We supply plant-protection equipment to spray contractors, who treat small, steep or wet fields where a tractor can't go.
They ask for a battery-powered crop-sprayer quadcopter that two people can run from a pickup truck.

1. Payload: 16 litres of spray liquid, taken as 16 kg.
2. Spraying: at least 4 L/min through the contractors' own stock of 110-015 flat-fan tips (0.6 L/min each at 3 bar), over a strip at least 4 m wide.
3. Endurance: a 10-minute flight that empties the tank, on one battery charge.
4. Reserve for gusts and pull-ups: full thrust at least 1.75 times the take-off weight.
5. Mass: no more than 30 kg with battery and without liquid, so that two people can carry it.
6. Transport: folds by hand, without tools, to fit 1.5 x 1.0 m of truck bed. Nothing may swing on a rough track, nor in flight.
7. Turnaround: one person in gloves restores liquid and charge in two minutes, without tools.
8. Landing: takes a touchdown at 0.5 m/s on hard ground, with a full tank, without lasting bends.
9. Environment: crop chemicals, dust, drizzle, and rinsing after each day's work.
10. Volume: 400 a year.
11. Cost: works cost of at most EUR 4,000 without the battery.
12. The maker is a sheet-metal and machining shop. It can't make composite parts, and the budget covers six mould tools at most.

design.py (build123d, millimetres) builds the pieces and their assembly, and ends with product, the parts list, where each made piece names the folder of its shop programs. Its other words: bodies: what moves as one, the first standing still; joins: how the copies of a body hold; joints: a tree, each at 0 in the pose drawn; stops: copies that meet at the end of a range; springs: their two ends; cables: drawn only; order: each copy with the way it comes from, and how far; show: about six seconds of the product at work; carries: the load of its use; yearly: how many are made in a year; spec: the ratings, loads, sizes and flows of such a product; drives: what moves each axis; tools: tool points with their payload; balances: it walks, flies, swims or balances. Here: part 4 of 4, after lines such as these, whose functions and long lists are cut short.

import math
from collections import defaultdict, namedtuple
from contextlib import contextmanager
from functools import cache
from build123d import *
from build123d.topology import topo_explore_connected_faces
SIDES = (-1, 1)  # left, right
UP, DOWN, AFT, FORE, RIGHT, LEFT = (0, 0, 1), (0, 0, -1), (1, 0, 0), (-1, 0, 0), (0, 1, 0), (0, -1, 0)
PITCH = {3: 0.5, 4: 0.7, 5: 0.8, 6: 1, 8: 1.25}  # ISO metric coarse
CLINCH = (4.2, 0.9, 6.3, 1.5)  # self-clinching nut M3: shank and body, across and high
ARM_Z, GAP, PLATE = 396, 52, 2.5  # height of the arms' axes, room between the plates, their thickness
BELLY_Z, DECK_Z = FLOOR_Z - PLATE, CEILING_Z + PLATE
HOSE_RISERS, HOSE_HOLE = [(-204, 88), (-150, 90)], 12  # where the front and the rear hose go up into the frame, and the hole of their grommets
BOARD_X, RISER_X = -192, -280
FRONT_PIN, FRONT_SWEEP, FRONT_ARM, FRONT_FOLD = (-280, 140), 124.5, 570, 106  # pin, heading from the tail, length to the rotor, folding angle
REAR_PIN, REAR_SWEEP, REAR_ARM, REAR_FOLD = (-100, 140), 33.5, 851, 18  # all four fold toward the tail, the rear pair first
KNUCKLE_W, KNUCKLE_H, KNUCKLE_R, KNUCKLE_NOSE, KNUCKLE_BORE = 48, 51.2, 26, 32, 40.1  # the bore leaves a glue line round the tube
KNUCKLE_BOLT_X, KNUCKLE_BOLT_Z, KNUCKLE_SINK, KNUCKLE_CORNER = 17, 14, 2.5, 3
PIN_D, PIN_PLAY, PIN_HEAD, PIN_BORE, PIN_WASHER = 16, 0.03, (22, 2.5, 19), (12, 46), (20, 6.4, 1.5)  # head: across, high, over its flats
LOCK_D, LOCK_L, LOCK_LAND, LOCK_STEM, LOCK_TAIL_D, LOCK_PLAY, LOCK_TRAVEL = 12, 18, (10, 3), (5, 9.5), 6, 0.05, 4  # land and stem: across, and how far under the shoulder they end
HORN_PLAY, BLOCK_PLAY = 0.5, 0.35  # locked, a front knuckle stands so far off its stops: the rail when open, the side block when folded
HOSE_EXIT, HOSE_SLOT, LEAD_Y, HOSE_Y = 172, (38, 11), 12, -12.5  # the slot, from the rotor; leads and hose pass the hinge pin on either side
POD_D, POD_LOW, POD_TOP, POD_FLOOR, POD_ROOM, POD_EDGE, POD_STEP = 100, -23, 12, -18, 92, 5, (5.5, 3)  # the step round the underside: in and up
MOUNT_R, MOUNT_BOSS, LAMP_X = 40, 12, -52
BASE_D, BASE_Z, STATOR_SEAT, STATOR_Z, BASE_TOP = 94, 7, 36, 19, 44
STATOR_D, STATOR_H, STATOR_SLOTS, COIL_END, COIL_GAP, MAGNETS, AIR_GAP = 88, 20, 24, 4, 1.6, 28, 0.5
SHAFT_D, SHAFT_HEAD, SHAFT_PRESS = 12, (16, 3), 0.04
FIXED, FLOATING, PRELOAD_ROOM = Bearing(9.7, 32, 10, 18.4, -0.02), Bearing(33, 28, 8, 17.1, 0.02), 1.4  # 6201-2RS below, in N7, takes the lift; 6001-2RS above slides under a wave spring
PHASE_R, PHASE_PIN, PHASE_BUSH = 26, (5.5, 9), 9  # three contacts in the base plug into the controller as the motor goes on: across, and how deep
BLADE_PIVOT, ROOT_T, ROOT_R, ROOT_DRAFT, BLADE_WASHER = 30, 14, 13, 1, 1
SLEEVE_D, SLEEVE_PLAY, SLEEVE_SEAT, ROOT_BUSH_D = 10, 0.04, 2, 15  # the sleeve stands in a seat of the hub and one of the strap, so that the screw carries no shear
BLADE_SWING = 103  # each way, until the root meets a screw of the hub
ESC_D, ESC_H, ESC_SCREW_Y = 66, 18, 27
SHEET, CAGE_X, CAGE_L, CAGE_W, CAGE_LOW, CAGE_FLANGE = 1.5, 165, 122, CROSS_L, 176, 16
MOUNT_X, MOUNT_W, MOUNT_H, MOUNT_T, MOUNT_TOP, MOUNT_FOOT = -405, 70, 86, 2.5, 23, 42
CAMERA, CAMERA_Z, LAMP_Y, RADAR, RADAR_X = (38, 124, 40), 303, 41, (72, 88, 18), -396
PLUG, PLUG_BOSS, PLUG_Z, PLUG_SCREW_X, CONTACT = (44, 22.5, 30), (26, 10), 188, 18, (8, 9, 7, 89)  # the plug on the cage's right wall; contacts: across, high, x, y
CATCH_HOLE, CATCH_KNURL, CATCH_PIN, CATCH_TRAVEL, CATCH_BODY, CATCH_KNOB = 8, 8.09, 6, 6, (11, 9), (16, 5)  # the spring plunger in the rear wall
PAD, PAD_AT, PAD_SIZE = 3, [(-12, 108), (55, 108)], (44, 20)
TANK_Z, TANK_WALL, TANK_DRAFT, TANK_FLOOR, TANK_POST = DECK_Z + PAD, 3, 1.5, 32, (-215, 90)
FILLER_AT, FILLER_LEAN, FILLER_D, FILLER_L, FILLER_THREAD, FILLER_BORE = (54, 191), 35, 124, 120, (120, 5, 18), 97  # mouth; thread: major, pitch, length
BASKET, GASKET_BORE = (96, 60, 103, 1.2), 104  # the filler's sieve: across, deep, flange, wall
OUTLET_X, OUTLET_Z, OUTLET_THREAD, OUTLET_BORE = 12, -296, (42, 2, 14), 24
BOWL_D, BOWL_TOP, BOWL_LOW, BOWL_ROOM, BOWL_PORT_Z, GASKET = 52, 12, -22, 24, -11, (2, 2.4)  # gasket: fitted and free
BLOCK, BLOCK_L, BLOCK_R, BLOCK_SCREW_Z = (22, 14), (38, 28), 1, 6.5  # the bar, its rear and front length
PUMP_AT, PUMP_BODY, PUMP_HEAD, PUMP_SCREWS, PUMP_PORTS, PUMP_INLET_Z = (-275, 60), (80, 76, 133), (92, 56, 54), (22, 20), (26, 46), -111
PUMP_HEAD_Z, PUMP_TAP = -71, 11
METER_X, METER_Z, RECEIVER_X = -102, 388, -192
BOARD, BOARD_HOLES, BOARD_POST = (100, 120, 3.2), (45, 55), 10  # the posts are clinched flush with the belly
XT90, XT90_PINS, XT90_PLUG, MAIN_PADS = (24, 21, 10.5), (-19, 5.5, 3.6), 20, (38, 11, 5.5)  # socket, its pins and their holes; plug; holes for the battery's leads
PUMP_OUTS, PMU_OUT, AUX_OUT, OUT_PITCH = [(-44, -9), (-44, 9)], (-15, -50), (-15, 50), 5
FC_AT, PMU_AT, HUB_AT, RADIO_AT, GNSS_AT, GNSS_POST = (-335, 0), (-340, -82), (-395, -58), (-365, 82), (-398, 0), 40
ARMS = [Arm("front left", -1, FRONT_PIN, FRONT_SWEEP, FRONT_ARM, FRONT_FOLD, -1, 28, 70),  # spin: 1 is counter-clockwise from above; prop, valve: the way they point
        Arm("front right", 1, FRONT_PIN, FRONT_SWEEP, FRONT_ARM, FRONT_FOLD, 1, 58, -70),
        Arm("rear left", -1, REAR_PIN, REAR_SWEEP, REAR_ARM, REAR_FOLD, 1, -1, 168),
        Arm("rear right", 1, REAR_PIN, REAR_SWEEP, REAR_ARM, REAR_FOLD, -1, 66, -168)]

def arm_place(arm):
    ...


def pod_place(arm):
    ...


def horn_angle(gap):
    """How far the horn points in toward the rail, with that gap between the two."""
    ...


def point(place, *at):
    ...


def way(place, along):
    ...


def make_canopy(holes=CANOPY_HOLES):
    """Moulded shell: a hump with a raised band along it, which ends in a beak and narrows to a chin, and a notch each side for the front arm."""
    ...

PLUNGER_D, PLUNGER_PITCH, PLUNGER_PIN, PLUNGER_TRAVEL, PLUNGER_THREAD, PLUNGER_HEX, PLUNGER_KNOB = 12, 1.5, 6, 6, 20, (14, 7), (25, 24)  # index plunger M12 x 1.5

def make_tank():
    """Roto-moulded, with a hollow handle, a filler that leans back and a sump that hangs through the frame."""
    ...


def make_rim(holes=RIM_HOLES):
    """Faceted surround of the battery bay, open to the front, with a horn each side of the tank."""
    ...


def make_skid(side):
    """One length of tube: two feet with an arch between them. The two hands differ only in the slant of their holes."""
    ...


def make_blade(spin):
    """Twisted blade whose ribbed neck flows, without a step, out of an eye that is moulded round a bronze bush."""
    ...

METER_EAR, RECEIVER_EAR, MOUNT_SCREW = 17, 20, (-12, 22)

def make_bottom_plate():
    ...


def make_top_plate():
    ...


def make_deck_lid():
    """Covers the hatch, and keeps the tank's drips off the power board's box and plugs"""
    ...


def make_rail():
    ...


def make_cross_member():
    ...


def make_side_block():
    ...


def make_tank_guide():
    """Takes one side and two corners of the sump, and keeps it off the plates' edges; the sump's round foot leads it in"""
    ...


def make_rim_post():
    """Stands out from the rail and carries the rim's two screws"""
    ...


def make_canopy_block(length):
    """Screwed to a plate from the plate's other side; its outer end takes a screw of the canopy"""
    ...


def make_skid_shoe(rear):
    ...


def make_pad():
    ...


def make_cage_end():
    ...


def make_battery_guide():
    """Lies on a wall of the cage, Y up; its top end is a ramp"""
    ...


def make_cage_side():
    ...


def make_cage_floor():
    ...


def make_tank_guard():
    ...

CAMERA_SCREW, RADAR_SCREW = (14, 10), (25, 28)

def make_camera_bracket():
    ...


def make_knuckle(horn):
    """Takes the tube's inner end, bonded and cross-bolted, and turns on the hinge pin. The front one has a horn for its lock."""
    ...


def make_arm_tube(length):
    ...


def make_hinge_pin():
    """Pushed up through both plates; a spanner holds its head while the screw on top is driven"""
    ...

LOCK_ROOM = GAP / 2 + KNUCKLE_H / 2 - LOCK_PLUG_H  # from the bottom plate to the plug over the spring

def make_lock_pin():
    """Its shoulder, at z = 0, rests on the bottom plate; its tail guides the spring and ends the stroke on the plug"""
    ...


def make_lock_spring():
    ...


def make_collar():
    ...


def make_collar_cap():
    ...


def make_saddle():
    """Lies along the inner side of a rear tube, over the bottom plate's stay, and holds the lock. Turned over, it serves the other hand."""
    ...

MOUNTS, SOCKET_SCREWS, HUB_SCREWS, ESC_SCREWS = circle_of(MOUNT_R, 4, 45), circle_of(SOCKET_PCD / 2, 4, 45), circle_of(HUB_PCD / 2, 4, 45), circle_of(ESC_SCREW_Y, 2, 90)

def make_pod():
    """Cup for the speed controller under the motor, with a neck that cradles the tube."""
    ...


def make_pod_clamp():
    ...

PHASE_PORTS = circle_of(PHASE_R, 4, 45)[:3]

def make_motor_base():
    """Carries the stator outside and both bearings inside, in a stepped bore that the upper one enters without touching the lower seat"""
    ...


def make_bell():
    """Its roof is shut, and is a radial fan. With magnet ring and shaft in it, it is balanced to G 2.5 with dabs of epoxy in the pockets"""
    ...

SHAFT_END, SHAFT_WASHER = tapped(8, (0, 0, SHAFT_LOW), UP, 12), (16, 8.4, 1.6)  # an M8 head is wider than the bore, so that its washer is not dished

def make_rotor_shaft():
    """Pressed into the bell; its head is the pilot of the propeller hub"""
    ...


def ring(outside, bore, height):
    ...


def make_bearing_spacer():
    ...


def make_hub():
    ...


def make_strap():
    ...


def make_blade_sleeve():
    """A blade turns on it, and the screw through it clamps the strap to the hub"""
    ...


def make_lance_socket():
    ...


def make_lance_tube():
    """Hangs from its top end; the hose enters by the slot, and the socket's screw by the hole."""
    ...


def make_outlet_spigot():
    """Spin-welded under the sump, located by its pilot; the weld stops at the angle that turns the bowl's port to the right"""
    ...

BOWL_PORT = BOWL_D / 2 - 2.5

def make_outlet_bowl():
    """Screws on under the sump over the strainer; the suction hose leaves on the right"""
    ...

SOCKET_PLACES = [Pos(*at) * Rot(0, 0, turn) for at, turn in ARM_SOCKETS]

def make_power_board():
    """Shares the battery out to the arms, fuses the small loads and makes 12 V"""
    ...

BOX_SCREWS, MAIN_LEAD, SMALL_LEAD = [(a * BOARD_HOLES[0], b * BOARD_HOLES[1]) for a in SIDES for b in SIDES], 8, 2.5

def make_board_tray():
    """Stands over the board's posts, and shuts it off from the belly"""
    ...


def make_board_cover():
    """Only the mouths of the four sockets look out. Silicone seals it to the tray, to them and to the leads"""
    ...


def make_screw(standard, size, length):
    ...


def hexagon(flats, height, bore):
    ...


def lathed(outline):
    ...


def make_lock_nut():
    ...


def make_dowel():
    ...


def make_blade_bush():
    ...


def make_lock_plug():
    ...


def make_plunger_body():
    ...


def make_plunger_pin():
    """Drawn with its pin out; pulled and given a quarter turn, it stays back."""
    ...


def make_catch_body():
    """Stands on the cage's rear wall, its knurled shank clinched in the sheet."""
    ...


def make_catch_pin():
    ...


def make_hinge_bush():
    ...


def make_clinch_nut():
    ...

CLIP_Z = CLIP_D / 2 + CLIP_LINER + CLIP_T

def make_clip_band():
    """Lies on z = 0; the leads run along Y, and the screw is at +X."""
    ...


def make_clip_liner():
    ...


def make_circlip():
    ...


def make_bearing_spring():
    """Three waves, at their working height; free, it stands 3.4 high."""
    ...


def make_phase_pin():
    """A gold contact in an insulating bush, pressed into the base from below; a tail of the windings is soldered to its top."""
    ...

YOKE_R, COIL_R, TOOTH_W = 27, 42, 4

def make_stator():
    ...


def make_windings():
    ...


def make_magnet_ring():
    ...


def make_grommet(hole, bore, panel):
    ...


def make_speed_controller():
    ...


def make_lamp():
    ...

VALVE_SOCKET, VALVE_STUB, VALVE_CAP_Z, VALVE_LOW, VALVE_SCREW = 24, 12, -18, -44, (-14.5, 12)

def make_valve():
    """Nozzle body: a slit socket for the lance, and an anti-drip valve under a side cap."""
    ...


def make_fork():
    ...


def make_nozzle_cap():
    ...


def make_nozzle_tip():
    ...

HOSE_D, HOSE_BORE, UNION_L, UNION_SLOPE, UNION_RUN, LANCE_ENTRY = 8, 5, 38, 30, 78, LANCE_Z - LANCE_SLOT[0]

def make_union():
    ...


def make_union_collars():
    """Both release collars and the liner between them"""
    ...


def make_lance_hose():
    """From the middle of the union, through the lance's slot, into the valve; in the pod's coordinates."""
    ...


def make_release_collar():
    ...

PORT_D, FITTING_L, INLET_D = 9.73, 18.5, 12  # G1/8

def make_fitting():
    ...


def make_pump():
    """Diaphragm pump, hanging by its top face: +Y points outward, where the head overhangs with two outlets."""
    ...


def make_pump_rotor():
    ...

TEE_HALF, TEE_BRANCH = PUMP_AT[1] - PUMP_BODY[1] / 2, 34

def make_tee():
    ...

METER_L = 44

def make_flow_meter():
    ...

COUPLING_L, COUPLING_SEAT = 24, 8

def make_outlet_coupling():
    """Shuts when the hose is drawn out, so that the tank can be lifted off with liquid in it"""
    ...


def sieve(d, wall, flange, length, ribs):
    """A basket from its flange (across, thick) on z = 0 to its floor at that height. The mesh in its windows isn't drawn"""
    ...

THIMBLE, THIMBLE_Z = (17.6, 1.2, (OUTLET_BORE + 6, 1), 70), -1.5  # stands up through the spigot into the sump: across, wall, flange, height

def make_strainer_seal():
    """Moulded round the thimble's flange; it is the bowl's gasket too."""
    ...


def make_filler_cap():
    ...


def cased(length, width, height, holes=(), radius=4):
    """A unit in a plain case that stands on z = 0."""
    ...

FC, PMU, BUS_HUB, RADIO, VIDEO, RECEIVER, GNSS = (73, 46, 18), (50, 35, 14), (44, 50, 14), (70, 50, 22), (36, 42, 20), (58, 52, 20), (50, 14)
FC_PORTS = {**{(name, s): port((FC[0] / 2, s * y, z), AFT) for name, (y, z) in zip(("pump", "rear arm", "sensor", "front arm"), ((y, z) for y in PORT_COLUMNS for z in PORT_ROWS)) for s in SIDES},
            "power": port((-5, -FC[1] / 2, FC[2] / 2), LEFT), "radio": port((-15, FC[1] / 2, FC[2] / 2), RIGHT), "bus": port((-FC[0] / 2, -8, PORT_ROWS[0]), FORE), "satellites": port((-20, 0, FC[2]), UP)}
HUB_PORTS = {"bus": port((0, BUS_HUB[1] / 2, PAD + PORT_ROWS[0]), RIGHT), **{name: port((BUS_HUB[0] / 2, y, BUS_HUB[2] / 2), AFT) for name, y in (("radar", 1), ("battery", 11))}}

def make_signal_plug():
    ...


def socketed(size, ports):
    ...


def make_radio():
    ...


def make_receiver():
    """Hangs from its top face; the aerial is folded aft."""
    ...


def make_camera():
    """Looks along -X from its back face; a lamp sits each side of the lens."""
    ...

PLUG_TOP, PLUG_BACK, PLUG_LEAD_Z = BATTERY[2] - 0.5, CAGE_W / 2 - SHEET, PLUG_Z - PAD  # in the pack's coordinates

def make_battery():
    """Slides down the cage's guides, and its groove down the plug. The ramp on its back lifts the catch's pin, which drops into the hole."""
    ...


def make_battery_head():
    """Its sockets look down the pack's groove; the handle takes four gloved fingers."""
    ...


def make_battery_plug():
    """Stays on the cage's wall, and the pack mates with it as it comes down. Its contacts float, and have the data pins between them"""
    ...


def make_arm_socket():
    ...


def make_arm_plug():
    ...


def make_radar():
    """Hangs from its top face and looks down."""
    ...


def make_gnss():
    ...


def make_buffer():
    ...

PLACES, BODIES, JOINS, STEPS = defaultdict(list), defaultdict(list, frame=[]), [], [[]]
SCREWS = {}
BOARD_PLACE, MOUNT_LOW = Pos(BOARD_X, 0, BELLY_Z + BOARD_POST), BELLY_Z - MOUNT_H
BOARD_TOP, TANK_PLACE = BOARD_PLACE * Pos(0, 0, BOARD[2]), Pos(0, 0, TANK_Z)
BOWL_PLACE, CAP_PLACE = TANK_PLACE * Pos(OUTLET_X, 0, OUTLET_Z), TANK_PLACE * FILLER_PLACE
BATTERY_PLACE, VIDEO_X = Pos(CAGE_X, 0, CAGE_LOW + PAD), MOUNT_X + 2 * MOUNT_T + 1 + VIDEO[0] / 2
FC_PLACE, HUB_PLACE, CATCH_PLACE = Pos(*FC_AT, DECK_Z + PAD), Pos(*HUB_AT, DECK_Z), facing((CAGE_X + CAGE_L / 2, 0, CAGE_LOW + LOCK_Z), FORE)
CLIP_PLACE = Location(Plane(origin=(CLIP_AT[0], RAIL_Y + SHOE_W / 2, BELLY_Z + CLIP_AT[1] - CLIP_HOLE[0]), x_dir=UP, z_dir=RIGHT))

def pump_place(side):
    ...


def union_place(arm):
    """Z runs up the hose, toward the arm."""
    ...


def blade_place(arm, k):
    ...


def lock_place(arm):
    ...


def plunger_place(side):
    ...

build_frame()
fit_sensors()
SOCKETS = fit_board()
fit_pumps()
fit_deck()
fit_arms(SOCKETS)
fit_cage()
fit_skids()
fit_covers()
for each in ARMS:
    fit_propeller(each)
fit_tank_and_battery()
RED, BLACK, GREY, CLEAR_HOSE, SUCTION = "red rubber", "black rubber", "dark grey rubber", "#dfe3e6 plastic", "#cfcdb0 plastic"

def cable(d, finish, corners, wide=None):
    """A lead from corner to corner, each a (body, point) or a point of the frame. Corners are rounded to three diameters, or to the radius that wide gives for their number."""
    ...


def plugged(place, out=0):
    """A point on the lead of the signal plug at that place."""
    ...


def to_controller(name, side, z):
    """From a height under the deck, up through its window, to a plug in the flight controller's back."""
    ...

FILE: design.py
def arm_cables(arm, socket):
    """The hose passes the hinge pin on the side that the arm folds toward, and the leads on the other. Inside the frame they lie in loops, which the fold draws out: no bend gets sharper than three diameters."""
    body, s, front, pod = f"{arm.name} arm", arm.side, arm.pin == FRONT_PIN, pod_place(arm)
    inside = lambda u, v, z: (body, point(arm_place(arm), u, s * v, z))
    at_pod = lambda x, v, z: (body, point(pod, x, s * v, z))
    esc = lambda v: -math.sqrt(ESC_D ** 2 / 4 - v * v)
    hinged = lambda z: [at_pod(-260, LEAD_Y, z), inside(-30 if front else -45, LEAD_Y, z)]
    cables = []
    for finish, pole in ((RED, 1), (BLACK, -1)):
        plug = lambda out: point(BOARD_TOP * socket, XT90_PLUG + out, pole * XT90_PINS[1], XT90[2] / 2)
        z, far = 2.8 * pole * s - 1.8, pole * s  # the upper lead goes to the farther contact
        loop = [(-322 - 3 * far, s * 78, ARM_Z + z - 3), plug(58 + 3 * far)] if front else [(-183 - 4 * far, s * 124, ARM_Z + z - 3), plug(10)]
        cables.append(cable(5, finish, [at_pod(esc(9), 9, z - 4.7), at_pod(-100, 9, z - 4.7), *hinged(z), *loop, plug(0)]))
    loop = [(-316, s * 88, 403), (-316, s * 62, 403), *to_controller("front arm", s, 403)] if front else [(-174, s * 126, 404), (-180, s * 88, 412), *to_controller("rear arm", s, 412)]
    cables.append(cable(3.5, GREY, [at_pod(esc(4.5), 4.5, -6.5), at_pod(-100, 4.5, -6.5), at_pod(-180, 4.5, 5.8), *hinged(5.8), *loop]))
    cables += [cable(3, BLACK, [(body, point(pod, *(v * r / PHASE_R for v in at), z)) for r, z in ((PHASE_R + 2, POD_TOP), (YOKE_R + 4, STATOR_Z - COIL_END))]) for at in PHASE_PORTS]
    cables += [cable(1.5, finish, [at_pod(LAMP_X, v, POD_LOW + 8), at_pod(LAMP_X, v, -7), at_pod(esc(v), v, -7)]) for finish, v in ((RED, 0.9), (BLACK, -0.9))]
    outlet = point(pump_place(s), s * (-1 if front else 1) * PUMP_PORTS[0], PUMP_PORTS[1], PUMP_HEAD_Z - 3)
    (x, y), low, union = HOSE_RISERS[not front], 220 if front else 232, union_place(arm)
    loop = [(x, s * y, 405), (-256, s * 38, 405), (-290, s * 72, 403), inside(-39, HOSE_Y, 0)] if front else [(x, s * y, ARM_Z), inside(-20, HOSE_Y, 0)]
    cables.append(cable(HOSE_D, CLEAR_HOSE, [outlet, (*outlet[:2], low), (x, s * y, low), *loop, at_pod(-330, HOSE_Y, 0), at_pod(-238, 0, 0), (body, point(union, 0, 0, 38)), (body, point(union, 0, 0, 0))], {1: 40, 2: 56}))
    return cables


def body_cables():
    board = lambda x, y, z: point(BOARD_TOP, x, y, z)
    outlet, tee_z, meter = point(BOWL_PLACE, 0, BOWL_PORT + COUPLING_SEAT + 1, BOWL_PORT_Z), BELLY_Z + PUMP_INLET_Z, METER_L / 2 - 13
    cables = [cable(12, SUCTION, [outlet, (OUTLET_X, 106, outlet[2]), (OUTLET_X, 106, 220), (METER_X, 106, 220), (METER_X, 62, 315), (METER_X, 62, METER_Z), (METER_X, meter, METER_Z)]),
              cable(12, SUCTION, [(METER_X, -meter, METER_Z), (METER_X, -62, METER_Z), (METER_X, -62, 214), (-192, -44, 214), (-215, 0, tee_z), (PUMP_AT[0] + TEE_BRANCH - 17, 0, tee_z)], {2: 66})]
    boss = lambda x: point(BATTERY_PLACE, x, PLUG_BACK + 3 * SHEET, PLUG_LEAD_Z)
    clipped = lambda up, out: [point(CLIP_PLACE, up, y, CLIP_Z + out) for y in (20, -20)]
    for finish, s in ((RED, 1), (BLACK, -1)):
        start, pad, dz = boss(-s * CONTACT[2]), board(MAIN_PADS[0], s * MAIN_PADS[1], -BOARD[2]), 4 * s
        cables.append(cable(MAIN_LEAD, finish, [start, (start[0], 144, start[2]), (start[0], 144, 308 + 1.5 * dz), (100, 144, 308 + 1.5 * dz), *clipped(dz, 0), (-70, 103, 343 + dz), (-128 - dz, 103, 343 + dz), (*pad[:2], 343 + dz), pad]))
    for s, out in zip(SIDES, PUMP_OUTS):
        face = lambda y: (PUMP_AT[0] - PUMP_BODY[0] / 2, s * y, 356)
        for finish, pole in ((RED, 1), (BLACK, -1)):
            y, pin = s * 50 + pole * 2, (out[0], out[1] + pole * OUT_PITCH / 2)
            cables.append(cable(SMALL_LEAD, finish, [face(abs(y)), (-338, y, 356), (-338, y, 407), (-300, pin[1], 407), board(*pin, 28), board(*pin, 10)]))
        cables.append(cable(2, GREY, [face(57), (-338, s * 57, 356), (-338, s * 57, 412), *to_controller("pump", s, 412)]))
    for finish, pole in ((RED, 1), (BLACK, -1)):
        x, y = PMU_OUT[0] + pole * OUT_PITCH / 2, -80 + pole * 1.5
        cables.append(cable(SMALL_LEAD, finish, [board(x, PMU_OUT[1], 10), board(x, PMU_OUT[1], 38 + 1.5 * pole), (RISER_X + pole * 3, y, 417 + 1.5 * pole), (RISER_X + pole * 3, y, DECK_Z + 9), (PMU_AT[0] + PMU[0] / 2, y, DECK_Z + 9)]))
        x, over = PMU_AT[0] + 4 + pole * 1.5, DECK_Z + RADIO[2] + 9
        cables.append(cable(1.5, finish, [(x, PMU_AT[1], DECK_Z + PMU[2]), (x, PMU_AT[1], over), (x, RADIO_AT[1] - 12, over), (x, RADIO_AT[1] - 12, DECK_Z + RADIO[2])]))
        x, y, z = AUX_OUT[0] + pole * OUT_PITCH / 2, 46 + pole * 2, 415 + 1.5 * pole
        cables.append(cable(SMALL_LEAD, finish, [board(x, AUX_OUT[1], 10), (*board(x, AUX_OUT[1], 0)[:2], z), (-250, 28, z), (-320, 28, z), (-352, y, z), (-352, y, CAMERA_Z + 8), (MOUNT_X, y, CAMERA_Z + 8)]))
    fc, hub = (lambda name, out=0: plugged(FC_PLACE * FC_PORTS[name], out)), (lambda name, out=0: plugged(HUB_PLACE * HUB_PORTS[name], out))
    down = lambda name, x, z: [hub(name), (x, *hub(name)[1:]), (x, hub(name)[1], z)]
    cables += [cable(3, GREY, corners) for corners in (
        [(fc("power")[0], PMU_AT[1] + PMU[1] / 2, fc("power")[2]), fc("power")],
        [fc("bus"), (HUB_AT[0], *fc("bus")[1:]), hub("bus")],
        [fc("radio"), (fc("radio")[0], RADIO_AT[1] - RADIO[1] / 2, fc("radio")[2])],
        [fc("satellites"), fc("satellites", 18), (GNSS_AT[0] + GNSS[0] / 2, GNSS_AT[1], fc("satellites", 18)[2])],
        [*down("radar", RISER_X - 16, 412), (-345, -70, 412), (-345, -70, MOUNT_LOW - 9), (-345, -30, MOUNT_LOW - 9), (RADAR_X + RADAR[0] / 2, -30, MOUNT_LOW - 9)],
        [*down("battery", RISER_X - 14, 411), (-285, -24, 416), (-240, -20, 412), (-135, 19, 412), (-135, 19, 356), (-120, 112, 356), (-72, 112, 343), *clipped(0, 5.4)[::-1], (90, 151, 308), (CAGE_X, 151, 308), (CAGE_X, 151, boss(0)[2]), boss(0)],
        [(METER_X - 13, -8, 402), (-128, -8, 402), (-140, -20, 407), (-200, -30, 412), *to_controller("sensor", -1, 412)],
        [(RECEIVER_X + RECEIVER[0] / 2, -18, BELLY_Z - 10), (-135, -18, BELLY_Z - 10), (-135, -18, 395), (-135, 0, 417), (-180, 60, 417), (-240, 54, 413), *to_controller("sensor", 1, 413)],
        [(MOUNT_X, -42, CAMERA_Z - 6), (VIDEO_X, -42, CAMERA_Z - 6), (VIDEO_X, -VIDEO[1] / 2, CAMERA_Z - 6)])]
    return cables


if __name__ == "__main__":
    screws = {piece: make_screw(*sizes) for piece, sizes in SCREWS.items()}
    bottom_plate = make_bottom_plate()
    clinch_nut = make_clinch_nut()
    board_standoff = ring(CLINCH[0], 3, BOARD_POST)
    hose_grommet = make_grommet(HOSE_HOLE, HOSE_D, PLATE)
    rail = make_rail()
    cross_member = make_cross_member()
    side_block = make_side_block()
    front_canopy_block = make_canopy_block(BLOCK_L[1])
    camera_bracket = make_camera_bracket()
    tank_guard = make_tank_guard()
    camera = make_camera()
    camera_window = lathed([(0, 0), (9, 0), (9, 2), (0, 2)])
    landing_lamp = lathed([(0, 0), (10, 0), (10, 2), (6, 3), (0, 3)])
    terrain_radar = make_radar()
    video_link = cased(*VIDEO)
    flow_meter = make_flow_meter()
    receiver = make_receiver()
    board_tray = make_board_tray()
    power_board = make_power_board()
    board_cover = make_board_cover()
    arm_socket = make_arm_socket()
    pump = make_pump()
    pump_rotor = make_pump_rotor()
    suction_tee = make_tee()
    pump_fitting = make_fitting()
    fitting_collar = make_release_collar()
    hinge_pin = make_hinge_pin()
    large_washer = ring(*PIN_WASHER)
    lock_pin = make_lock_pin()
    lock_spring = make_lock_spring()
    lock_plug = make_lock_plug()
    front_knuckle = make_knuckle(1)
    knuckle = make_knuckle(0)
    front_arm_tube = make_arm_tube(FRONT_ARM)
    hinge_bush = make_hinge_bush()

    pod = make_pod()
    pod_clamp = make_pod_clamp()
    speed_controller = make_speed_controller()
    position_lamp = make_lamp()
    motor_base = make_motor_base()
    bearing_spring = make_bearing_spring()
    bearing_outer_ring = ring(FLOATING.d, FLOATING.hub + 0.6, FLOATING.width)
    bearing_inner_ring = ring(FLOATING.hub, SHAFT_D, FLOATING.width)
    thrust_outer_ring = ring(FIXED.d, FIXED.hub + 0.6, FIXED.width)
    thrust_inner_ring = ring(FIXED.hub, SHAFT_D, FIXED.width)
    bearing_spacer = make_bearing_spacer()
    circlip = make_circlip()
    phase_pin = make_phase_pin()
    stator = make_stator()
    windings = make_windings()
    bell = make_bell()
    magnet_ring = make_magnet_ring()
    rotor_shaft = make_rotor_shaft()
    shaft_washer = ring(*SHAFT_WASHER)
    lance_socket = make_lance_socket()
    lance_tube = make_lance_tube()
    nozzle_valve = make_valve()
    nozzle_fork = make_fork()
    nozzle_cap = make_nozzle_cap()
    nozzle_tip = make_nozzle_tip()
    lance_hose = make_lance_hose()
    hose_union = make_union()
    union_collars = make_union_collars()
    arm_plug = make_arm_plug()
    rear_arm_tube = make_arm_tube(REAR_ARM)
    collar = make_collar()
    collar_cap = make_collar_cap()
    dowel = make_dowel()
    saddle = make_saddle()
    rim_post = make_rim_post()
    top_plate = make_top_plate()
    tank_guide = make_tank_guide()
    rear_canopy_block = make_canopy_block(BLOCK_L[0])
    aerial_post = hexagon(7, GNSS_POST, 4)
    satellite_receiver = make_gnss()
    damping_pad = cased(FC[0] - 3, FC[1] - 2, PAD)
    flight_controller = socketed(FC, FC_PORTS)
    power_module = cased(*PMU)
    bus_hub = socketed(BUS_HUB, HUB_PORTS)
    signal_plug = make_signal_plug()
    data_radio = make_radio()
    tank_buffer = make_buffer()
    pad = make_pad()
    deck_lid = make_deck_lid()
    cage_floor = make_cage_floor()
    cage_side = make_cage_side()
    cage_end = make_cage_end()
    battery_guide = make_battery_guide()
    catch_body = make_catch_body()
    catch_pin = make_catch_pin()
    left_skid = make_skid(-1)
    front_shoe = make_skid_shoe(0)
    rear_shoe = make_skid_shoe(1)
    lock_nut = make_lock_nut()
    right_skid = make_skid(1)
    clip_band = make_clip_band()
    clip_liner = make_clip_liner()
    canopy = make_canopy()
    rim = make_rim()
    hub = make_hub()
    blade_sleeve = make_blade_sleeve()
    blade_washer = ring(2 * ROOT_R - 2, SLEEVE_D + 0.2, BLADE_WASHER)
    blade_bush = make_blade_bush()
    blade_cw = make_blade(-1)
    blade_spring = ring(20, 10.5, 0.5)
    strap = make_strap()
    blade_ccw = make_blade(1)
    tank = make_tank()
    outlet_spigot = make_outlet_spigot()
    strainer = sieve(*THIMBLE, 4)
    strainer_seal = make_strainer_seal()
    plunger_body = make_plunger_body()
    plunger_pin = make_plunger_pin()
    filler_basket = sieve(BASKET[0], BASKET[3], BASKET[2:], -BASKET[1], 12)
    outlet_bowl = make_outlet_bowl()
    outlet_coupling = make_outlet_coupling()
    filler_cap = make_filler_cap()
    cap_gasket = ring(FILLER_THREAD[0] - 5, GASKET_BORE, GASKET[1])
    battery = make_battery()
    battery_head = make_battery_head()
    battery_plug = make_battery_plug()
    assembly = Compound(children=[
        *[place * bottom_plate for place in PLACES["Bottom plate"]],  # Bottom plate
        *[place * clinch_nut for place in PLACES["Clinch nut"]],  # Clinch nut
        *[place * board_standoff for place in PLACES["Board standoff"]],  # Board standoff
        *[place * hose_grommet for place in PLACES["Hose grommet"]],  # Hose grommet
        *[place * cross_member for place in PLACES["Cross member"]],  # Cross member
        *[place * rail for place in PLACES["Rail"]],  # Rail
        *[place * screws["Button screw M4x16"] for place in PLACES["Button screw M4x16"]],  # Button screw M4x16
        *[place * plunger_body for place in PLACES["Plunger body"]],  # Plunger body
        *[place * plunger_pin for place in PLACES["Plunger pin"]],  # Plunger pin
        *[place * side_block for place in PLACES["Side block"]],  # Side block
        *[place * screws["Button screw M4x10"] for place in PLACES["Button screw M4x10"]],  # Button screw M4x10
        *[place * front_canopy_block for place in PLACES["Front canopy block"]],  # Front canopy block
        *[place * screws["Button screw M3x8"] for place in PLACES["Button screw M3x8"]],  # Button screw M3x8
        *[place * camera_bracket for place in PLACES["Camera bracket"]],  # Camera bracket
        *[place * tank_guard for place in PLACES["Tank guard"]],  # Tank guard
        *[place * screws["Button screw M3x6"] for place in PLACES["Button screw M3x6"]],  # Button screw M3x6
        *[place * camera for place in PLACES["Camera"]],  # Camera
        *[place * camera_window for place in PLACES["Camera window"]],  # Camera window
        *[place * landing_lamp for place in PLACES["Landing lamp"]],  # Landing lamp
        *[place * terrain_radar for place in PLACES["Terrain radar"]],  # Terrain radar
        *[place * video_link for place in PLACES["Video link"]],  # Video link
        *[place * flow_meter for place in PLACES["Flow meter"]],  # Flow meter
        *[place * receiver for place in PLACES["Receiver"]],  # Receiver
        *[place * board_tray for place in PLACES["Board tray"]],  # Board tray
        *[place * power_board for place in PLACES["Power board"]],  # Power board
        *[place * arm_socket for place in PLACES["Arm socket"]],  # Arm socket
        *[place * board_cover for place in PLACES["Board cover"]],  # Board cover
        *[place * screws["Button screw M3x25"] for place in PLACES["Button screw M3x25"]],  # Button screw M3x25
        *[place * pump for place in PLACES["Pump"]],  # Pump
        *[place * pump_rotor for place in PLACES["Pump rotor"]],  # Pump rotor
        *[place * suction_tee for place in PLACES["Suction tee"]],  # Suction tee
        *[place * pump_fitting for place in PLACES["Pump fitting"]],  # Pump fitting
        *[place * fitting_collar for place in PLACES["Fitting collar"]],  # Fitting collar
        *[place * screws["Button screw M4x12"] for place in PLACES["Button screw M4x12"]],  # Button screw M4x12
        *[place * rim_post for place in PLACES["Rim post"]],  # Rim post
        *[place * top_plate for place in PLACES["Top plate"]],  # Top plate
        *[place * tank_guide for place in PLACES["Tank guide"]],  # Tank guide
        *[place * rear_canopy_block for place in PLACES["Rear canopy block"]],  # Rear canopy block
        *[place * aerial_post for place in PLACES["Aerial post"]],  # Aerial post
        *[place * satellite_receiver for place in PLACES["Satellite receiver"]],  # Satellite receiver
        *[place * damping_pad for place in PLACES["Damping pad"]],  # Damping pad
        *[place * flight_controller for place in PLACES["Flight controller"]],  # Flight controller
        *[place * power_module for place in PLACES["Power module"]],  # Power module
        *[place * bus_hub for place in PLACES["Bus hub"]],  # Bus hub
        *[place * data_radio for place in PLACES["Data radio"]],  # Data radio
        *[place * tank_buffer for place in PLACES["Tank buffer"]],  # Tank buffer
        *[place * screws["Button screw M6x10"] for place in PLACES["Button screw M6x10"]],  # Button screw M6x10
        *[place * pad for place in PLACES["Pad"]],  # Pad
        *[place * signal_plug for place in PLACES["Signal plug"]],  # Signal plug
        *[place * front_knuckle for place in PLACES["Front knuckle"]],  # Front knuckle
        *[place * front_arm_tube for place in PLACES["Front arm tube"]],  # Front arm tube
        *[place * screws["Cap screw M4x45"] for place in PLACES["Cap screw M4x45"]],  # Cap screw M4x45
        *[place * hinge_bush for place in PLACES["Hinge bush"]],  # Hinge bush
        *[place * pod for place in PLACES["Pod"]],  # Pod
        *[place * pod_clamp for place in PLACES["Pod clamp"]],  # Pod clamp
        *[place * screws["Cap screw M3x12"] for place in PLACES["Cap screw M3x12"]],  # Cap screw M3x12
        *[place * screws["Cap screw M3x45"] for place in PLACES["Cap screw M3x45"]],  # Cap screw M3x45
        *[place * speed_controller for place in PLACES["Speed controller"]],  # Speed controller
        *[place * screws["Button screw M3x10"] for place in PLACES["Button screw M3x10"]],  # Button screw M3x10
        *[place * position_lamp for place in PLACES["Position lamp"]],  # Position lamp
        *[place * motor_base for place in PLACES["Motor base"]],  # Motor base
        *[place * bearing_spring for place in PLACES["Bearing spring"]],  # Bearing spring
        *[place * bearing_outer_ring for place in PLACES["Bearing outer ring"]],  # Bearing outer ring
        *[place * bearing_inner_ring for place in PLACES["Bearing inner ring"]],  # Bearing inner ring
        *[place * bearing_spacer for place in PLACES["Bearing spacer"]],  # Bearing spacer
        *[place * thrust_outer_ring for place in PLACES["Thrust outer ring"]],  # Thrust outer ring
        *[place * thrust_inner_ring for place in PLACES["Thrust inner ring"]],  # Thrust inner ring
        *[place * circlip for place in PLACES["Circlip"]],  # Circlip
        *[place * phase_pin for place in PLACES["Phase pin"]],  # Phase pin
        *[place * stator for place in PLACES["Stator"]],  # Stator
        *[place * windings for place in PLACES["Windings"]],  # Windings
        *[place * bell for place in PLACES["Bell"]],  # Bell
        *[place * magnet_ring for place in PLACES["Magnet ring"]],  # Magnet ring
        *[place * rotor_shaft for place in PLACES["Rotor shaft"]],  # Rotor shaft
        *[place * shaft_washer for place in PLACES["Shaft washer"]],  # Shaft washer
        *[place * screws["Button screw M8x12"] for place in PLACES["Button screw M8x12"]],  # Button screw M8x12
        *[place * screws["Cap screw M4x30"] for place in PLACES["Cap screw M4x30"]],  # Cap screw M4x30
        *[place * lance_socket for place in PLACES["Lance socket"]],  # Lance socket
        *[place * screws["Cap screw M3x16"] for place in PLACES["Cap screw M3x16"]],  # Cap screw M3x16
        *[place * lance_tube for place in PLACES["Lance tube"]],  # Lance tube
        *[place * screws["Cap screw M3x5"] for place in PLACES["Cap screw M3x5"]],  # Cap screw M3x5
        *[place * nozzle_valve for place in PLACES["Nozzle valve"]],  # Nozzle valve
        *[place * nozzle_fork for place in PLACES["Nozzle fork"]],  # Nozzle fork
        *[place * nozzle_cap for place in PLACES["Nozzle cap"]],  # Nozzle cap
        *[place * nozzle_tip for place in PLACES["Nozzle tip"]],  # Nozzle tip
        *[place * screws["Cap screw M3x10"] for place in PLACES["Cap screw M3x10"]],  # Cap screw M3x10
        *[place * lance_hose for place in PLACES["Lance hose"]],  # Lance hose
        *[place * hose_union for place in PLACES["Hose union"]],  # Hose union
        *[place * union_collars for place in PLACES["Union collars"]],  # Union collars
        *[place * hinge_pin for place in PLACES["Hinge pin"]],  # Hinge pin
        *[place * large_washer for place in PLACES["Large washer"]],  # Large washer
        *[place * screws["Button screw M6x12"] for place in PLACES["Button screw M6x12"]],  # Button screw M6x12
        *[place * lock_pin for place in PLACES["Lock pin"]],  # Lock pin
        *[place * lock_spring for place in PLACES["Lock spring"]],  # Lock spring
        *[place * lock_plug for place in PLACES["Lock plug"]],  # Lock plug
        *[place * arm_plug for place in PLACES["Arm plug"]],  # Arm plug
        *[place * knuckle for place in PLACES["Knuckle"]],  # Knuckle
        *[place * rear_arm_tube for place in PLACES["Rear arm tube"]],  # Rear arm tube
        *[place * collar for place in PLACES["Collar"]],  # Collar
        *[place * dowel for place in PLACES["Dowel"]],  # Dowel
        *[place * saddle for place in PLACES["Saddle"]],  # Saddle
        *[place * screws["Cap screw M4x20"] for place in PLACES["Cap screw M4x20"]],  # Cap screw M4x20
        *[place * collar_cap for place in PLACES["Collar cap"]],  # Collar cap
        *[place * screws["Cap screw M4x16"] for place in PLACES["Cap screw M4x16"]],  # Cap screw M4x16
        *[place * deck_lid for place in PLACES["Deck lid"]],  # Deck lid
        *[place * cage_floor for place in PLACES["Cage floor"]],  # Cage floor
        *[place * cage_side for place in PLACES["Cage side"]],  # Cage side
        *[place * battery_guide for place in PLACES["Battery guide"]],  # Battery guide
        *[place * battery_plug for place in PLACES["Battery plug"]],  # Battery plug
        *[place * screws["Button screw M3x5"] for place in PLACES["Button screw M3x5"]],  # Button screw M3x5
        *[place * cage_end for place in PLACES["Cage end"]],  # Cage end
        *[place * catch_body for place in PLACES["Catch body"]],  # Catch body
        *[place * catch_pin for place in PLACES["Catch pin"]],  # Catch pin
        *[place * screws["Button screw M4x8"] for place in PLACES["Button screw M4x8"]],  # Button screw M4x8
        *[place * left_skid for place in PLACES["Left skid"]],  # Left skid
        *[place * front_shoe for place in PLACES["Front shoe"]],  # Front shoe
        *[place * rear_shoe for place in PLACES["Rear shoe"]],  # Rear shoe
        *[place * screws["Button screw M4x35"] for place in PLACES["Button screw M4x35"]],  # Button screw M4x35
        *[place * lock_nut for place in PLACES["Lock nut"]],  # Lock nut
        *[place * screws["Cap screw M5x45"] for place in PLACES["Cap screw M5x45"]],  # Cap screw M5x45
        *[place * right_skid for place in PLACES["Right skid"]],  # Right skid
        *[place * clip_band for place in PLACES["Clip band"]],  # Clip band
        *[place * clip_liner for place in PLACES["Clip liner"]],  # Clip liner
        *[place * screws["Button screw M5x10"] for place in PLACES["Button screw M5x10"]],  # Button screw M5x10
        *[place * canopy for place in PLACES["Canopy"]],  # Canopy
        *[place * rim for place in PLACES["Rim"]],  # Rim
        *[place * hub for place in PLACES["Hub"]],  # Hub
        *[place * blade_sleeve for place in PLACES["Blade sleeve"]],  # Blade sleeve
        *[place * blade_washer for place in PLACES["Blade washer"]],  # Blade washer
        *[place * blade_bush for place in PLACES["Blade bush"]],  # Blade bush
        *[place * blade_cw for place in PLACES["Blade CW"]],  # Blade CW
        *[place * blade_spring for place in PLACES["Blade spring"]],  # Blade spring
        *[place * strap for place in PLACES["Strap"]],  # Strap
        *[place * screws["Cap screw M5x30"] for place in PLACES["Cap screw M5x30"]],  # Cap screw M5x30
        *[place * blade_ccw for place in PLACES["Blade CCW"]],  # Blade CCW
        *[place * tank for place in PLACES["Tank"]],  # Tank
        *[place * outlet_spigot for place in PLACES["Outlet spigot"]],  # Outlet spigot
        *[place * strainer for place in PLACES["Strainer"]],  # Strainer
        *[place * strainer_seal for place in PLACES["Strainer seal"]],  # Strainer seal
        *[place * outlet_bowl for place in PLACES["Outlet bowl"]],  # Outlet bowl
        *[place * outlet_coupling for place in PLACES["Outlet coupling"]],  # Outlet coupling
        *[place * filler_basket for place in PLACES["Filler basket"]],  # Filler basket
        *[place * filler_cap for place in PLACES["Filler cap"]],  # Filler cap
        *[place * cap_gasket for place in PLACES["Cap gasket"]],  # Cap gasket
        *[place * battery for place in PLACES["Battery"]],  # Battery
        *[place * battery_head for place in PLACES["Battery head"]],  # Battery head
    ])

ALLOY, SHEET_ALLOY, STAINLESS, ANODISED = "aluminium 6061-T6", "aluminium 5052-H32", "stainless steel 303", "#1c1c1e anodised"
ORANGE, DARK, NATURAL = "#f0700f plastic", "#1d1d20 plastic", "#e9e9ea plastic"


def made(piece, material, finish, **more):
    return {piece: {"folder": piece.lower().replace(" ", "_"), "material": material, "finish": finish, **more}}


def bought(name, grams, material="PA6", finish=DARK, threads=(), **more):
    return {"bought": name, "grams": grams, "material": material, "finish": finish, **({"threads": list(threads)} if threads else {}), **more}


def thread(male, d, start, along, length, pitch=0):
    return {"male": male, "d": d, "pitch": pitch or PITCH[d], "from": list(start), "to": list(Vector(start) + Vector(along) * length)}


def steel(name, finish="stainless steel"):
    return {"bought": name, "finish": finish}


MOTOR = "frameless outrunner kit 88 x 20, 24 slots, 28 magnets, epoxy-coated, 105 rpm/V, 0.031 ohm, 60 V, 60 A in forced air, 105 A peak"
PUMP = "diaphragm pump with brushless motor and driver, 44 to 60 V 60 W, 3.5 L/min, 4 bar"
NOZZLE = "twin nozzle body with 8 mm push-in inlet, anti-drip valve, quick caps, 100 mesh tip strainers and 110-015 flat-fan tips, for an 18 mm lance"
PACK = "lithium polymer smart battery 14S 51.8 V 22 Ah 25C in a hard case, with fuse, protection board, thermistor, switch and CAN gauge"
PLUNGER, CATCH = "index plunger M12x1.5, pin 6, travel 6, with rest position", "self-clinching index plunger with knurled shank for an 8 hole, pin 6, travel 6, with rest position, stainless"
STRAINER = "thimble strainer 17.6 x 70, 50 mesh stainless, with FKM seal 42 x 24"
FITTING, UNION = "push-in liquid fitting G1/8 for 8 mm hose, straight, 10 bar", "push-in union for 8 mm tube, straight, 10 bar"
FILLER, PILOT, CLIP = "vented tank cap 120 x 5 with FKM gasket", "pilot camera 720p with two LED lamps, 12 V 8 W", "P-clip 16 mm, band 12 wide, rubber-lined steel, M5"
ORIGIN = (0, 0, 0)

PIECES = {name: entry for piece in (
    *(made(piece, ALLOY, ANODISED) for piece in (
        "Bottom plate", "Top plate", "Rail", "Cross member", "Side block", "Rim post", "Front canopy block", "Rear canopy block", "Front shoe", "Rear shoe", "Knuckle", "Front knuckle", "Collar", "Collar cap", "Saddle",
        "Pod", "Motor base", "Bell", "Hub", "Strap", "Lance socket", "Lance tube", "Front arm tube", "Rear arm tube", "Left skid", "Right skid")),
    *(made(piece, SHEET_ALLOY, ANODISED) for piece in ("Cage end", "Cage side", "Cage floor", "Tank guard", "Camera bracket", "Deck lid")),
    made("Pod clamp", "aluminium 6063-T6", ANODISED),
    *(made(piece, STAINLESS, "stainless steel") for piece in ("Hinge pin", "Lock pin", "Rotor shaft", "Blade sleeve")),
    made("Lock spring", "stainless steel 304", "stainless steel"),
    *(made(piece, "acetal (POM)", DARK) for piece in ("Tank guide", "Battery guide")),
    *(made(piece, "PA12", DARK) for piece in ("Board tray", "Board cover")),
    made("Bearing spacer", ALLOY, "aluminium"),
    made("Pad", "rubber EPDM", "black rubber"),
    *(made(piece, "ASA", ORANGE) for piece in ("Canopy", "Rim")),
    *(made(piece, "PA6-GF30", "#2e2f36 plastic") for piece in ("Blade CW", "Blade CCW")),
    made("Tank", "HDPE", NATURAL),
    made("Outlet spigot", "HDPE", NATURAL, threads=[thread(True, OUTLET_THREAD[0], ORIGIN, UP, OUTLET_THREAD[2], OUTLET_THREAD[1])]),
    made("Outlet bowl", "acetal (POM)", NATURAL, threads=[thread(False, OUTLET_THREAD[0], (0, 0, BOWL_TOP), DOWN, BOWL_TOP - 2, OUTLET_THREAD[1])]),
    made("Power board", "FR4", "green plastic")) for name, entry in piece.items()}
PIECES |= {piece: steel(f"{standard} M{size}x{length}") for piece, (standard, size, length) in SCREWS.items()}
PIECES |= {
    "Lock nut": steel("ISO10511 M4"), "Clinch nut": steel("CLINCH M3"), "Shaft washer": steel("ISO7089 M8"), "Dowel": steel("ISO2338 5x10"),
    "Blade spring": steel("DIN137 M10"),
    "Bearing outer ring": steel("BEARING 6001"), "Bearing inner ring": steel("BEARING 6001"),
    "Thrust outer ring": steel("BEARING 6201"), "Thrust inner ring": steel("BEARING 6201"),  # both with two rubber seals, 2RS
    "Bearing spring": bought("wave spring washer for bearing 6001, 27.6 x 23 x 0.3, 40 N", 0.431, "spring steel", "steel", flexible=True),
    "Large washer": bought("large or penny washer M6, 20 x 1.5, zinc steel", 3.32, "mild steel", "zinc steel"),
    "Circlip": bought("bore circlip DIN 472 32 x 1.2, groove 33.7 x 1.3", 2.277, "spring steel", "blackened steel", flexible=True),
    "Hinge bush": bought("flanged composite bush 16 x 18 x 12, flange 24", 6.29, "mild steel strip with sintered bronze and PTFE lining", "zinc steel"),
    "Lock plug": bought("cup plug DIN 443 12, stainless", 1.4, "stainless steel", "stainless steel"),
    "Blade bush": bought("bronze bush 10 x 15 x 14", 12, "phosphor bronze", "brass"),
    "Blade washer": bought("acetal thrust washer 10.2 x 24 x 1", 0.5, "acetal (POM)"),
    "Plunger body": bought(PLUNGER, 16, "zinc steel", "zinc steel", [thread(True, PLUNGER_D, (0, 0, -1), DOWN, PLUNGER_THREAD - 1, PLUNGER_PITCH)]), "Plunger pin": bought(PLUNGER, 16, "steel pin, blackened, with a pa6 knob"),
    "Catch body": bought(CATCH, 5, "stainless steel", "stainless steel"), "Catch pin": bought(CATCH, 9, "stainless steel", "stainless steel"),
    "Clip band": bought(CLIP, 6.8, "zinc steel", "zinc steel", flexible=True), "Clip liner": bought(CLIP, 1.7, "rubber", "black rubber", flexible=True),
    "Hose grommet": bought("push-in rubber grommet for a 12 mm hole, 12 x 8, 2.5 mm panel", 1, "rubber", "black rubber"),
    "Board standoff": steel(f"STANDOFF M3x{BOARD_POST}", "zinc steel"),
    "Aerial post": bought("hexagon standoff M4 x 40, female-female, 7 across flats, aluminium", 3.5, "aluminium", "aluminium", [thread(False, 4, ORIGIN, UP, GNSS_POST)]),
    "Tank buffer": bought("rubber bump stop 20 x 35, tapped M6", 16, "rubber", "black rubber", [thread(False, 6, ORIGIN, UP, 9)]),
    "Damping pad": bought("self-adhesive damping foam pad 70 x 44 x 3", 2, "foam", "dark grey plastic"),
    "Stator": bought(MOTOR, 440, "electrical steel", "steel"), "Windings": bought(MOTOR, 170, "copper", "copper"), "Magnet ring": bought(MOTOR, 170, "steel", "steel"),
    "Phase pin": bought("gold contact 5.5 mm in a press-in insulating bush 9, 120 A", 4.5, "brass", "brass"),
    "Speed controller": bought("potted field-oriented speed controller, 14S 60 V, 120 A, 150 A peak, with three 5.5 mm sockets, a stop input that brakes the motor, and a current-limited lamp output of 12 V 0.2 A", 120, "aluminium", threads=[thread(False, 3, (*at, 0), UP, 7) for at in ESC_SCREWS]),
    "Position lamp": bought("LED position lamp 12 V 1 W, dome 22, thread M8", 6, "PC", "#c9cbd0 plastic", [thread(True, 8, ORIGIN, UP, 8)]),
    "Nozzle valve": bought(NOZZLE, 34, "acetal (POM)", threads=[thread(False, 3, (VALVE_SCREW[0], -0.5, VALVE_SCREW[1]), LEFT, 4.5)]), "Nozzle fork": bought(NOZZLE, 26, "acetal (POM)"),
    "Nozzle cap": bought(NOZZLE, 6, "acetal (POM)", "#e8480f plastic"), "Nozzle tip": bought(NOZZLE, 1, "acetal (POM)", "#2f9c78 plastic"),
    "Hose union": bought(UNION, 6), "Lance hose": bought("polyurethane hose 8 x 5, 112 long", 4, "TPU", CLEAR_HOSE, flexible=True, tube=HOSE_D), "Union collars": bought(UNION, 1, "acetal (POM)", "#2a3fc8 plastic"),
    "Pump fitting": bought(FITTING, 16, "brass", "brass", [thread(True, PORT_D, ORIGIN, DOWN, 6, 0.907)]), "Fitting collar": bought(FITTING, 0.3, "acetal (POM)", "#2a3fc8 plastic"),
    "Pump": bought(PUMP, 290, "PP-GF30", threads=[*(thread(False, 4, (a * PUMP_SCREWS[0], b * PUMP_SCREWS[1], 0), DOWN, PUMP_TAP) for a in SIDES for b in SIDES),
                                                  *(thread(False, PORT_D, (s * PUMP_PORTS[0], PUMP_PORTS[1], PUMP_HEAD_Z), UP, 9, 0.907) for s in SIDES)]),
    "Pump rotor": bought(PUMP, 110, "steel", "steel"),
    "Suction tee": bought("push-in stem tee for 12 mm tube, with O-rings", 18, "acetal (POM)"),
    "Flow meter": bought("turbine flow meter 0.3 to 10 L/min, 5 V pulse output, push-in 12 mm", 45, "acetal (POM)", threads=[thread(False, 3, (0, s * METER_EAR, 0), UP, 7) for s in SIDES]),
    "Outlet coupling": bought("self-sealing push-in coupling M12x1.5 for 12 mm tube, with FKM O-rings, PP", 8, "PP", NATURAL, [thread(True, 12, ORIGIN, DOWN, 10, 1.5)]),
    "Strainer": bought(STRAINER, 4, "PP", NATURAL), "Strainer seal": bought(STRAINER, 4, "rubber FKM", "black rubber"),
    "Filler basket": bought("filler sieve 96 x 60, 18 mesh, PP", 18, "PP", NATURAL),
    "Filler cap": bought(FILLER, 78, "PP", NATURAL), "Cap gasket": bought(FILLER, 8, "rubber FKM", "black rubber"),
    "Battery": bought(PACK, 6860, "PC", "#b4b6ba plastic"), "Battery head": bought(PACK, 200, "PC"),
    "Battery plug": bought("blind-mating battery plug for panels, 8 mm contacts, 220 A, 450 A peak, with CAN pins", 50, threads=[thread(False, 3, (s * PLUG_SCREW_X, PLUG_BACK, PLUG_LEAD_Z), LEFT, 8) for s in SIDES]),
    "Signal plug": bought("sealed keyed signal plug, 4 pins", 0.4),
    "Arm socket": bought("XT90 socket for boards, right angle, 90 A, 120 A peak", 9, finish="#e6b417 plastic"), "Arm plug": bought("XT90 plug, 90 A, 120 A peak", 8, finish="#e6b417 plastic"),
    "Camera": bought(PILOT, 110, "aluminium", threads=[thread(False, 3, (0, s * CAMERA_SCREW[0], CAMERA_SCREW[1]), FORE, 7) for s in SIDES]),
    "Camera window": bought(PILOT, 1.3, "glass", "#10141c plastic"), "Landing lamp": bought(PILOT, 1, "acrylic", "#e8cf9a plastic"),
    "Terrain radar": bought("terrain radar 24 GHz, 5 V 1.5 W, CAN", 90, "PC", threads=[thread(False, 3, (MOUNT_X + RADAR_SCREW[0] - RADAR_X, s * RADAR_SCREW[1], 0), DOWN, 7) for s in SIDES]),
    "Video link": bought("video transmitter 5.8 GHz, 12 V 3 W", 30, "aluminium"),
    "Receiver": bought("radio control receiver 2.4 GHz with aerial and a separate stop output, 5 V 1 W", 45, "PC", threads=[thread(False, 3, (s * RECEIVER_EAR, 0, 0), DOWN, 7) for s in SIDES]),
    "Flight controller": bought("flight controller with inertial sensor, barometer, CAN, a pulse input, and a stop line wired straight from the receiver's socket to the arms' sockets, 5 V 3 W", 85, "aluminium", "#8b8e94 anodised"),
    "Power module": bought("power module, 60 V to 5 V 3 A", 40, "aluminium"), "Bus hub": bought("CAN bus hub, 5 V", 25, "PC"), "Data radio": bought("data radio with fan, 5 V 4 W", 70, "aluminium"),
    "Satellite receiver": bought("satellite receiver with compass, 5 V 0.5 W, stud M4", 35, "PC", threads=[thread(True, 4, ORIGIN, DOWN, 6)])}


STOW_TURN, OVERRUN = 8, 0.1  # the front blades are stowed a little outward, clear of the tank; a rear arm's stops lie so far past its lock holes
FRONT_OVERRUN = round(horn_angle(0) - horn_angle(HORN_PLAY), 2), round(math.degrees(BLOCK_PLAY / (KNUCKLE_NOSE - KNUCKLE_CORNER)), 2)  # and a front arm's, open and folded


def stowed(arm):
    """The propeller turned across its arm, both blades swung in along it, and the lock pin pushed up."""
    wrap, lie = lambda angle, turn: round((angle + turn / 2) % turn - turn / 2, 1), arm.side * (arm.heading - STOW_TURN * (arm.pin == FRONT_PIN))
    across = wrap(lie + 90 - arm.prop, 180)
    blades = {f"{arm.name} blade {k + 1}": wrap(lie + 180 - arm.prop - across - 180 * k, 360) for k in (0, 1)}
    return {f"{arm.name} rotor": across * arm.spin, **blades, f"{arm.name} lock": LOCK_TRAVEL}


def slide(name, on, place, travel):
    return {"name": name, "type": "slide", "on": on, "moves": name, "at": list(point(place, 0, 0, 0)), "axis": list(way(place, UP)), "range": [0, travel]}


def hinge(name, on, moves, place, axis, **more):
    return {"name": name, "type": "hinge", "on": on, "moves": moves, "at": list(point(place, 0, 0, 0)), "axis": list(axis), **more}


# A motor gives 0.091 N m/A. With a full tank it hovers at 3,150 rpm, 4.75 N m and 52 A. About twice that lift, 210 N at 4,400 rpm and 102 A, needs 45.7 V; the pack, of 14 milliohm, still has 46.1 V.
JOINTS, STOPS, DRIVES, SPRINGS = [], [], [], []
for n, each in enumerate(ARMS):
    limb, fold, spins, lock, behind = *(f"{each.name} {word}" for word in ("arm", "fold", "rotor", "lock")), ARMS[2 + n % 2]
    room = stowed(each) | ({} if each is behind else stowed(behind) | {f"{behind.name} fold": behind.fold})
    pin, stops = f"Lock pin-{n + 1}", [[f"Dowel-{2 * n - 2}", "Bottom plate-1"]] * 2 if each is behind else [[f"Front knuckle-{n + 1}", f"{piece}-{n + 1}"] for piece in ("Rail", "Side block")]
    past_open, past_folded = (OVERRUN, OVERRUN) if each is behind else FRONT_OVERRUN
    ends = [-past_open, each.fold + past_folded]
    JOINTS += [hinge(fold, "frame", limb, arm_place(each), (0, 0, -each.side), range=ends, after=room, holds_by=[pin, "Bottom plate-1"]), slide(lock, limb, lock_place(each), LOCK_TRAVEL),
               hinge(spins, limb, spins, pod_place(each), (0, 0, each.spin))]
    STOPS += [*({"joint": fold, "at": at, "between": pair} for at, pair in zip(ends, stops)),
              *({"joint": lock, "at": at, "between": [pin, other]} for at, other in ((0, "Bottom plate-1"), (LOCK_TRAVEL, f"Lock plug-{n + 1}")))]
    SPRINGS.append({"copy": f"Lock spring-{n + 1}", "from": [lock, list(point(lock_place(each), 0, 0, LOCK_L))], "to": [limb, list(point(lock_place(each), 0, 0, LOCK_ROOM))]})
    DRIVES.append({"joint": spins, "by": [f"Stator-{n + 1}", f"Magnet ring-{n + 1}"], "rated": 5.4, "peak": 9.5, "speed": 26400, "brake": False})
    for k in (0, 1):
        blade = f"{each.name} blade {k + 1}"
        JOINTS.append(hinge(blade, spins, blade, blade_place(each, k), UP, range=[-BLADE_SWING, BLADE_SWING], holds_by=[f"Blade washer-{4 * n + 4 - k}", BODIES[blade][1]]))
JOINTS += [slide("battery catch", "frame", CATCH_PLACE, CATCH_TRAVEL), *(slide(f"{hand} tank latch", "frame", plunger_place(s), PLUNGER_TRAVEL) for s, hand in zip(SIDES, ("left", "right")))]

for n, name in enumerate(("left pump", "right pump")):
    JOINTS.append(hinge(name, "frame", name, pump_place(SIDES[n]), UP))
    DRIVES.append({"joint": name, "by": [f"Pump-{n + 1}", f"Pump rotor-{n + 1}"], "rated": 0.15, "peak": 0.3, "speed": 18000, "brake": False})
JOINTS.append({"name": "cap", "type": "screw", "on": "frame", "moves": "cap", "at": list(CAP_PLACE.position), "axis": list(way(CAP_PLACE, UP)), "pitch": FILLER_THREAD[1], "range": [0, 1440], "comes_out": True})

RUNNING = {drive["joint"]: 1440 for drive in DRIVES}
STOWING = {joint: value + RUNNING.get(joint, 0) for each in ARMS for joint, value in stowed(each).items()}

product = {
    "name": "Crop sprayer quadcopter, 16 litres",
    "yearly": 400,
    "pieces": PIECES,
    "bodies": {body: names for body, names in BODIES.items()},
    "joins": JOINS,
    "joints": JOINTS,
    "stops": STOPS,
    "springs": SPRINGS,
    "drives": DRIVES,
    "tools": [{"on": "Tank-1", "at": [-70, 0, TANK_Z + 20], "payload_kg": 16}],
    "balances": True,
    # Rails. Battery, 51.8 V (58.8 full), 76 A hovering empty, 144 A with a full tank, 400 A peak: the pack's own switch, the plug in the cage, and two 16 mm2 leads to the power board.
    #   Four arm branches, 36 A with a full tank, 100 A peak: XT90 plug and two 6 mm2 leads through the tube to the speed controller; three plug-in contacts to the stator.
    #   12 V, 0.2 A, from the lamp output of each speed controller: two leads to its position lamp.
    #   Two pump branches, 1.4 A, 3 A fuses: two leads to the driver in each pump.
    #   12 V, 1 A, from the board's converter: camera and landing lamps, and on from there to the video link.
    #   5 V, 3 A, from the power module behind a 3 A fuse: two leads to the data radio; a cable to the flight controller, and on from there to the receiver, the satellite receiver and the bus hub.
    # Signals. Flight controller to the data radio, each speed controller and each pump. The flow meter goes to its pulse input: it gives the litres sprayed, and stops the pumps when the tank runs dry.
    #   CAN, by the bus hub: terrain radar, and the pack's gauge (current, charge, cell voltages, temperature). The rotors have no encoder, and no brake but their motors.
    # Stop. From the receiver, by the fourth pin of its signal plug and of the arms' plugs, to the speed controllers; in the flight controller these pins are joined by plain wire.
    # Liquid. Filler basket, tank, strainer, coupling, flow meter, tee, two pumps; each pump feeds the two lances of its side: eight tips pass 4.8 L/min at 3 bar.
    "cables": [*(lead for each, place in zip(ARMS, SOCKET_PLACES) for lead in arm_cables(each, place)), *body_cables()],
    "order": STEPS[0],
    "show": [{"move": RUNNING, "seconds": 2.4, "steady": True}, {"move": STOWING, "seconds": 1.2},
             {"move": {f"{each.name} fold": each.fold for each in ARMS[2:]}, "seconds": 0.6}, {"move": {f"{each.name} fold": each.fold for each in ARMS[:2]}, "seconds": 1.4},
             {"move": {f"{each.name} lock": 0 for each in ARMS}, "seconds": 0.5}],
    "carries": [{"on": ["Tank-1"], "newtons": 160}],
    "spec": {"grams": 25400,
             "volts": 51.8, "watts": 5100, "run_hours": 0.17,  # the mean of a flight that empties the tank
             "loads": [{"in": "Tank-1", "bar": 0.08}, *({"on": hub, "newtons": 210, "way": list(UP)} for hub in ("Hub-1", "Hub-3"))],  # the vented tank's head in a pull-up; full thrust
             "flows": [{"of": "water", "bar": 0.08, "in": list(point(CAP_PLACE, 0, 0, -10)), "out": list(point(BOWL_PLACE, 0, BOWL_PORT + COUPLING_SEAT - 2, BOWL_PORT_Z)), "bore": 6}]}}
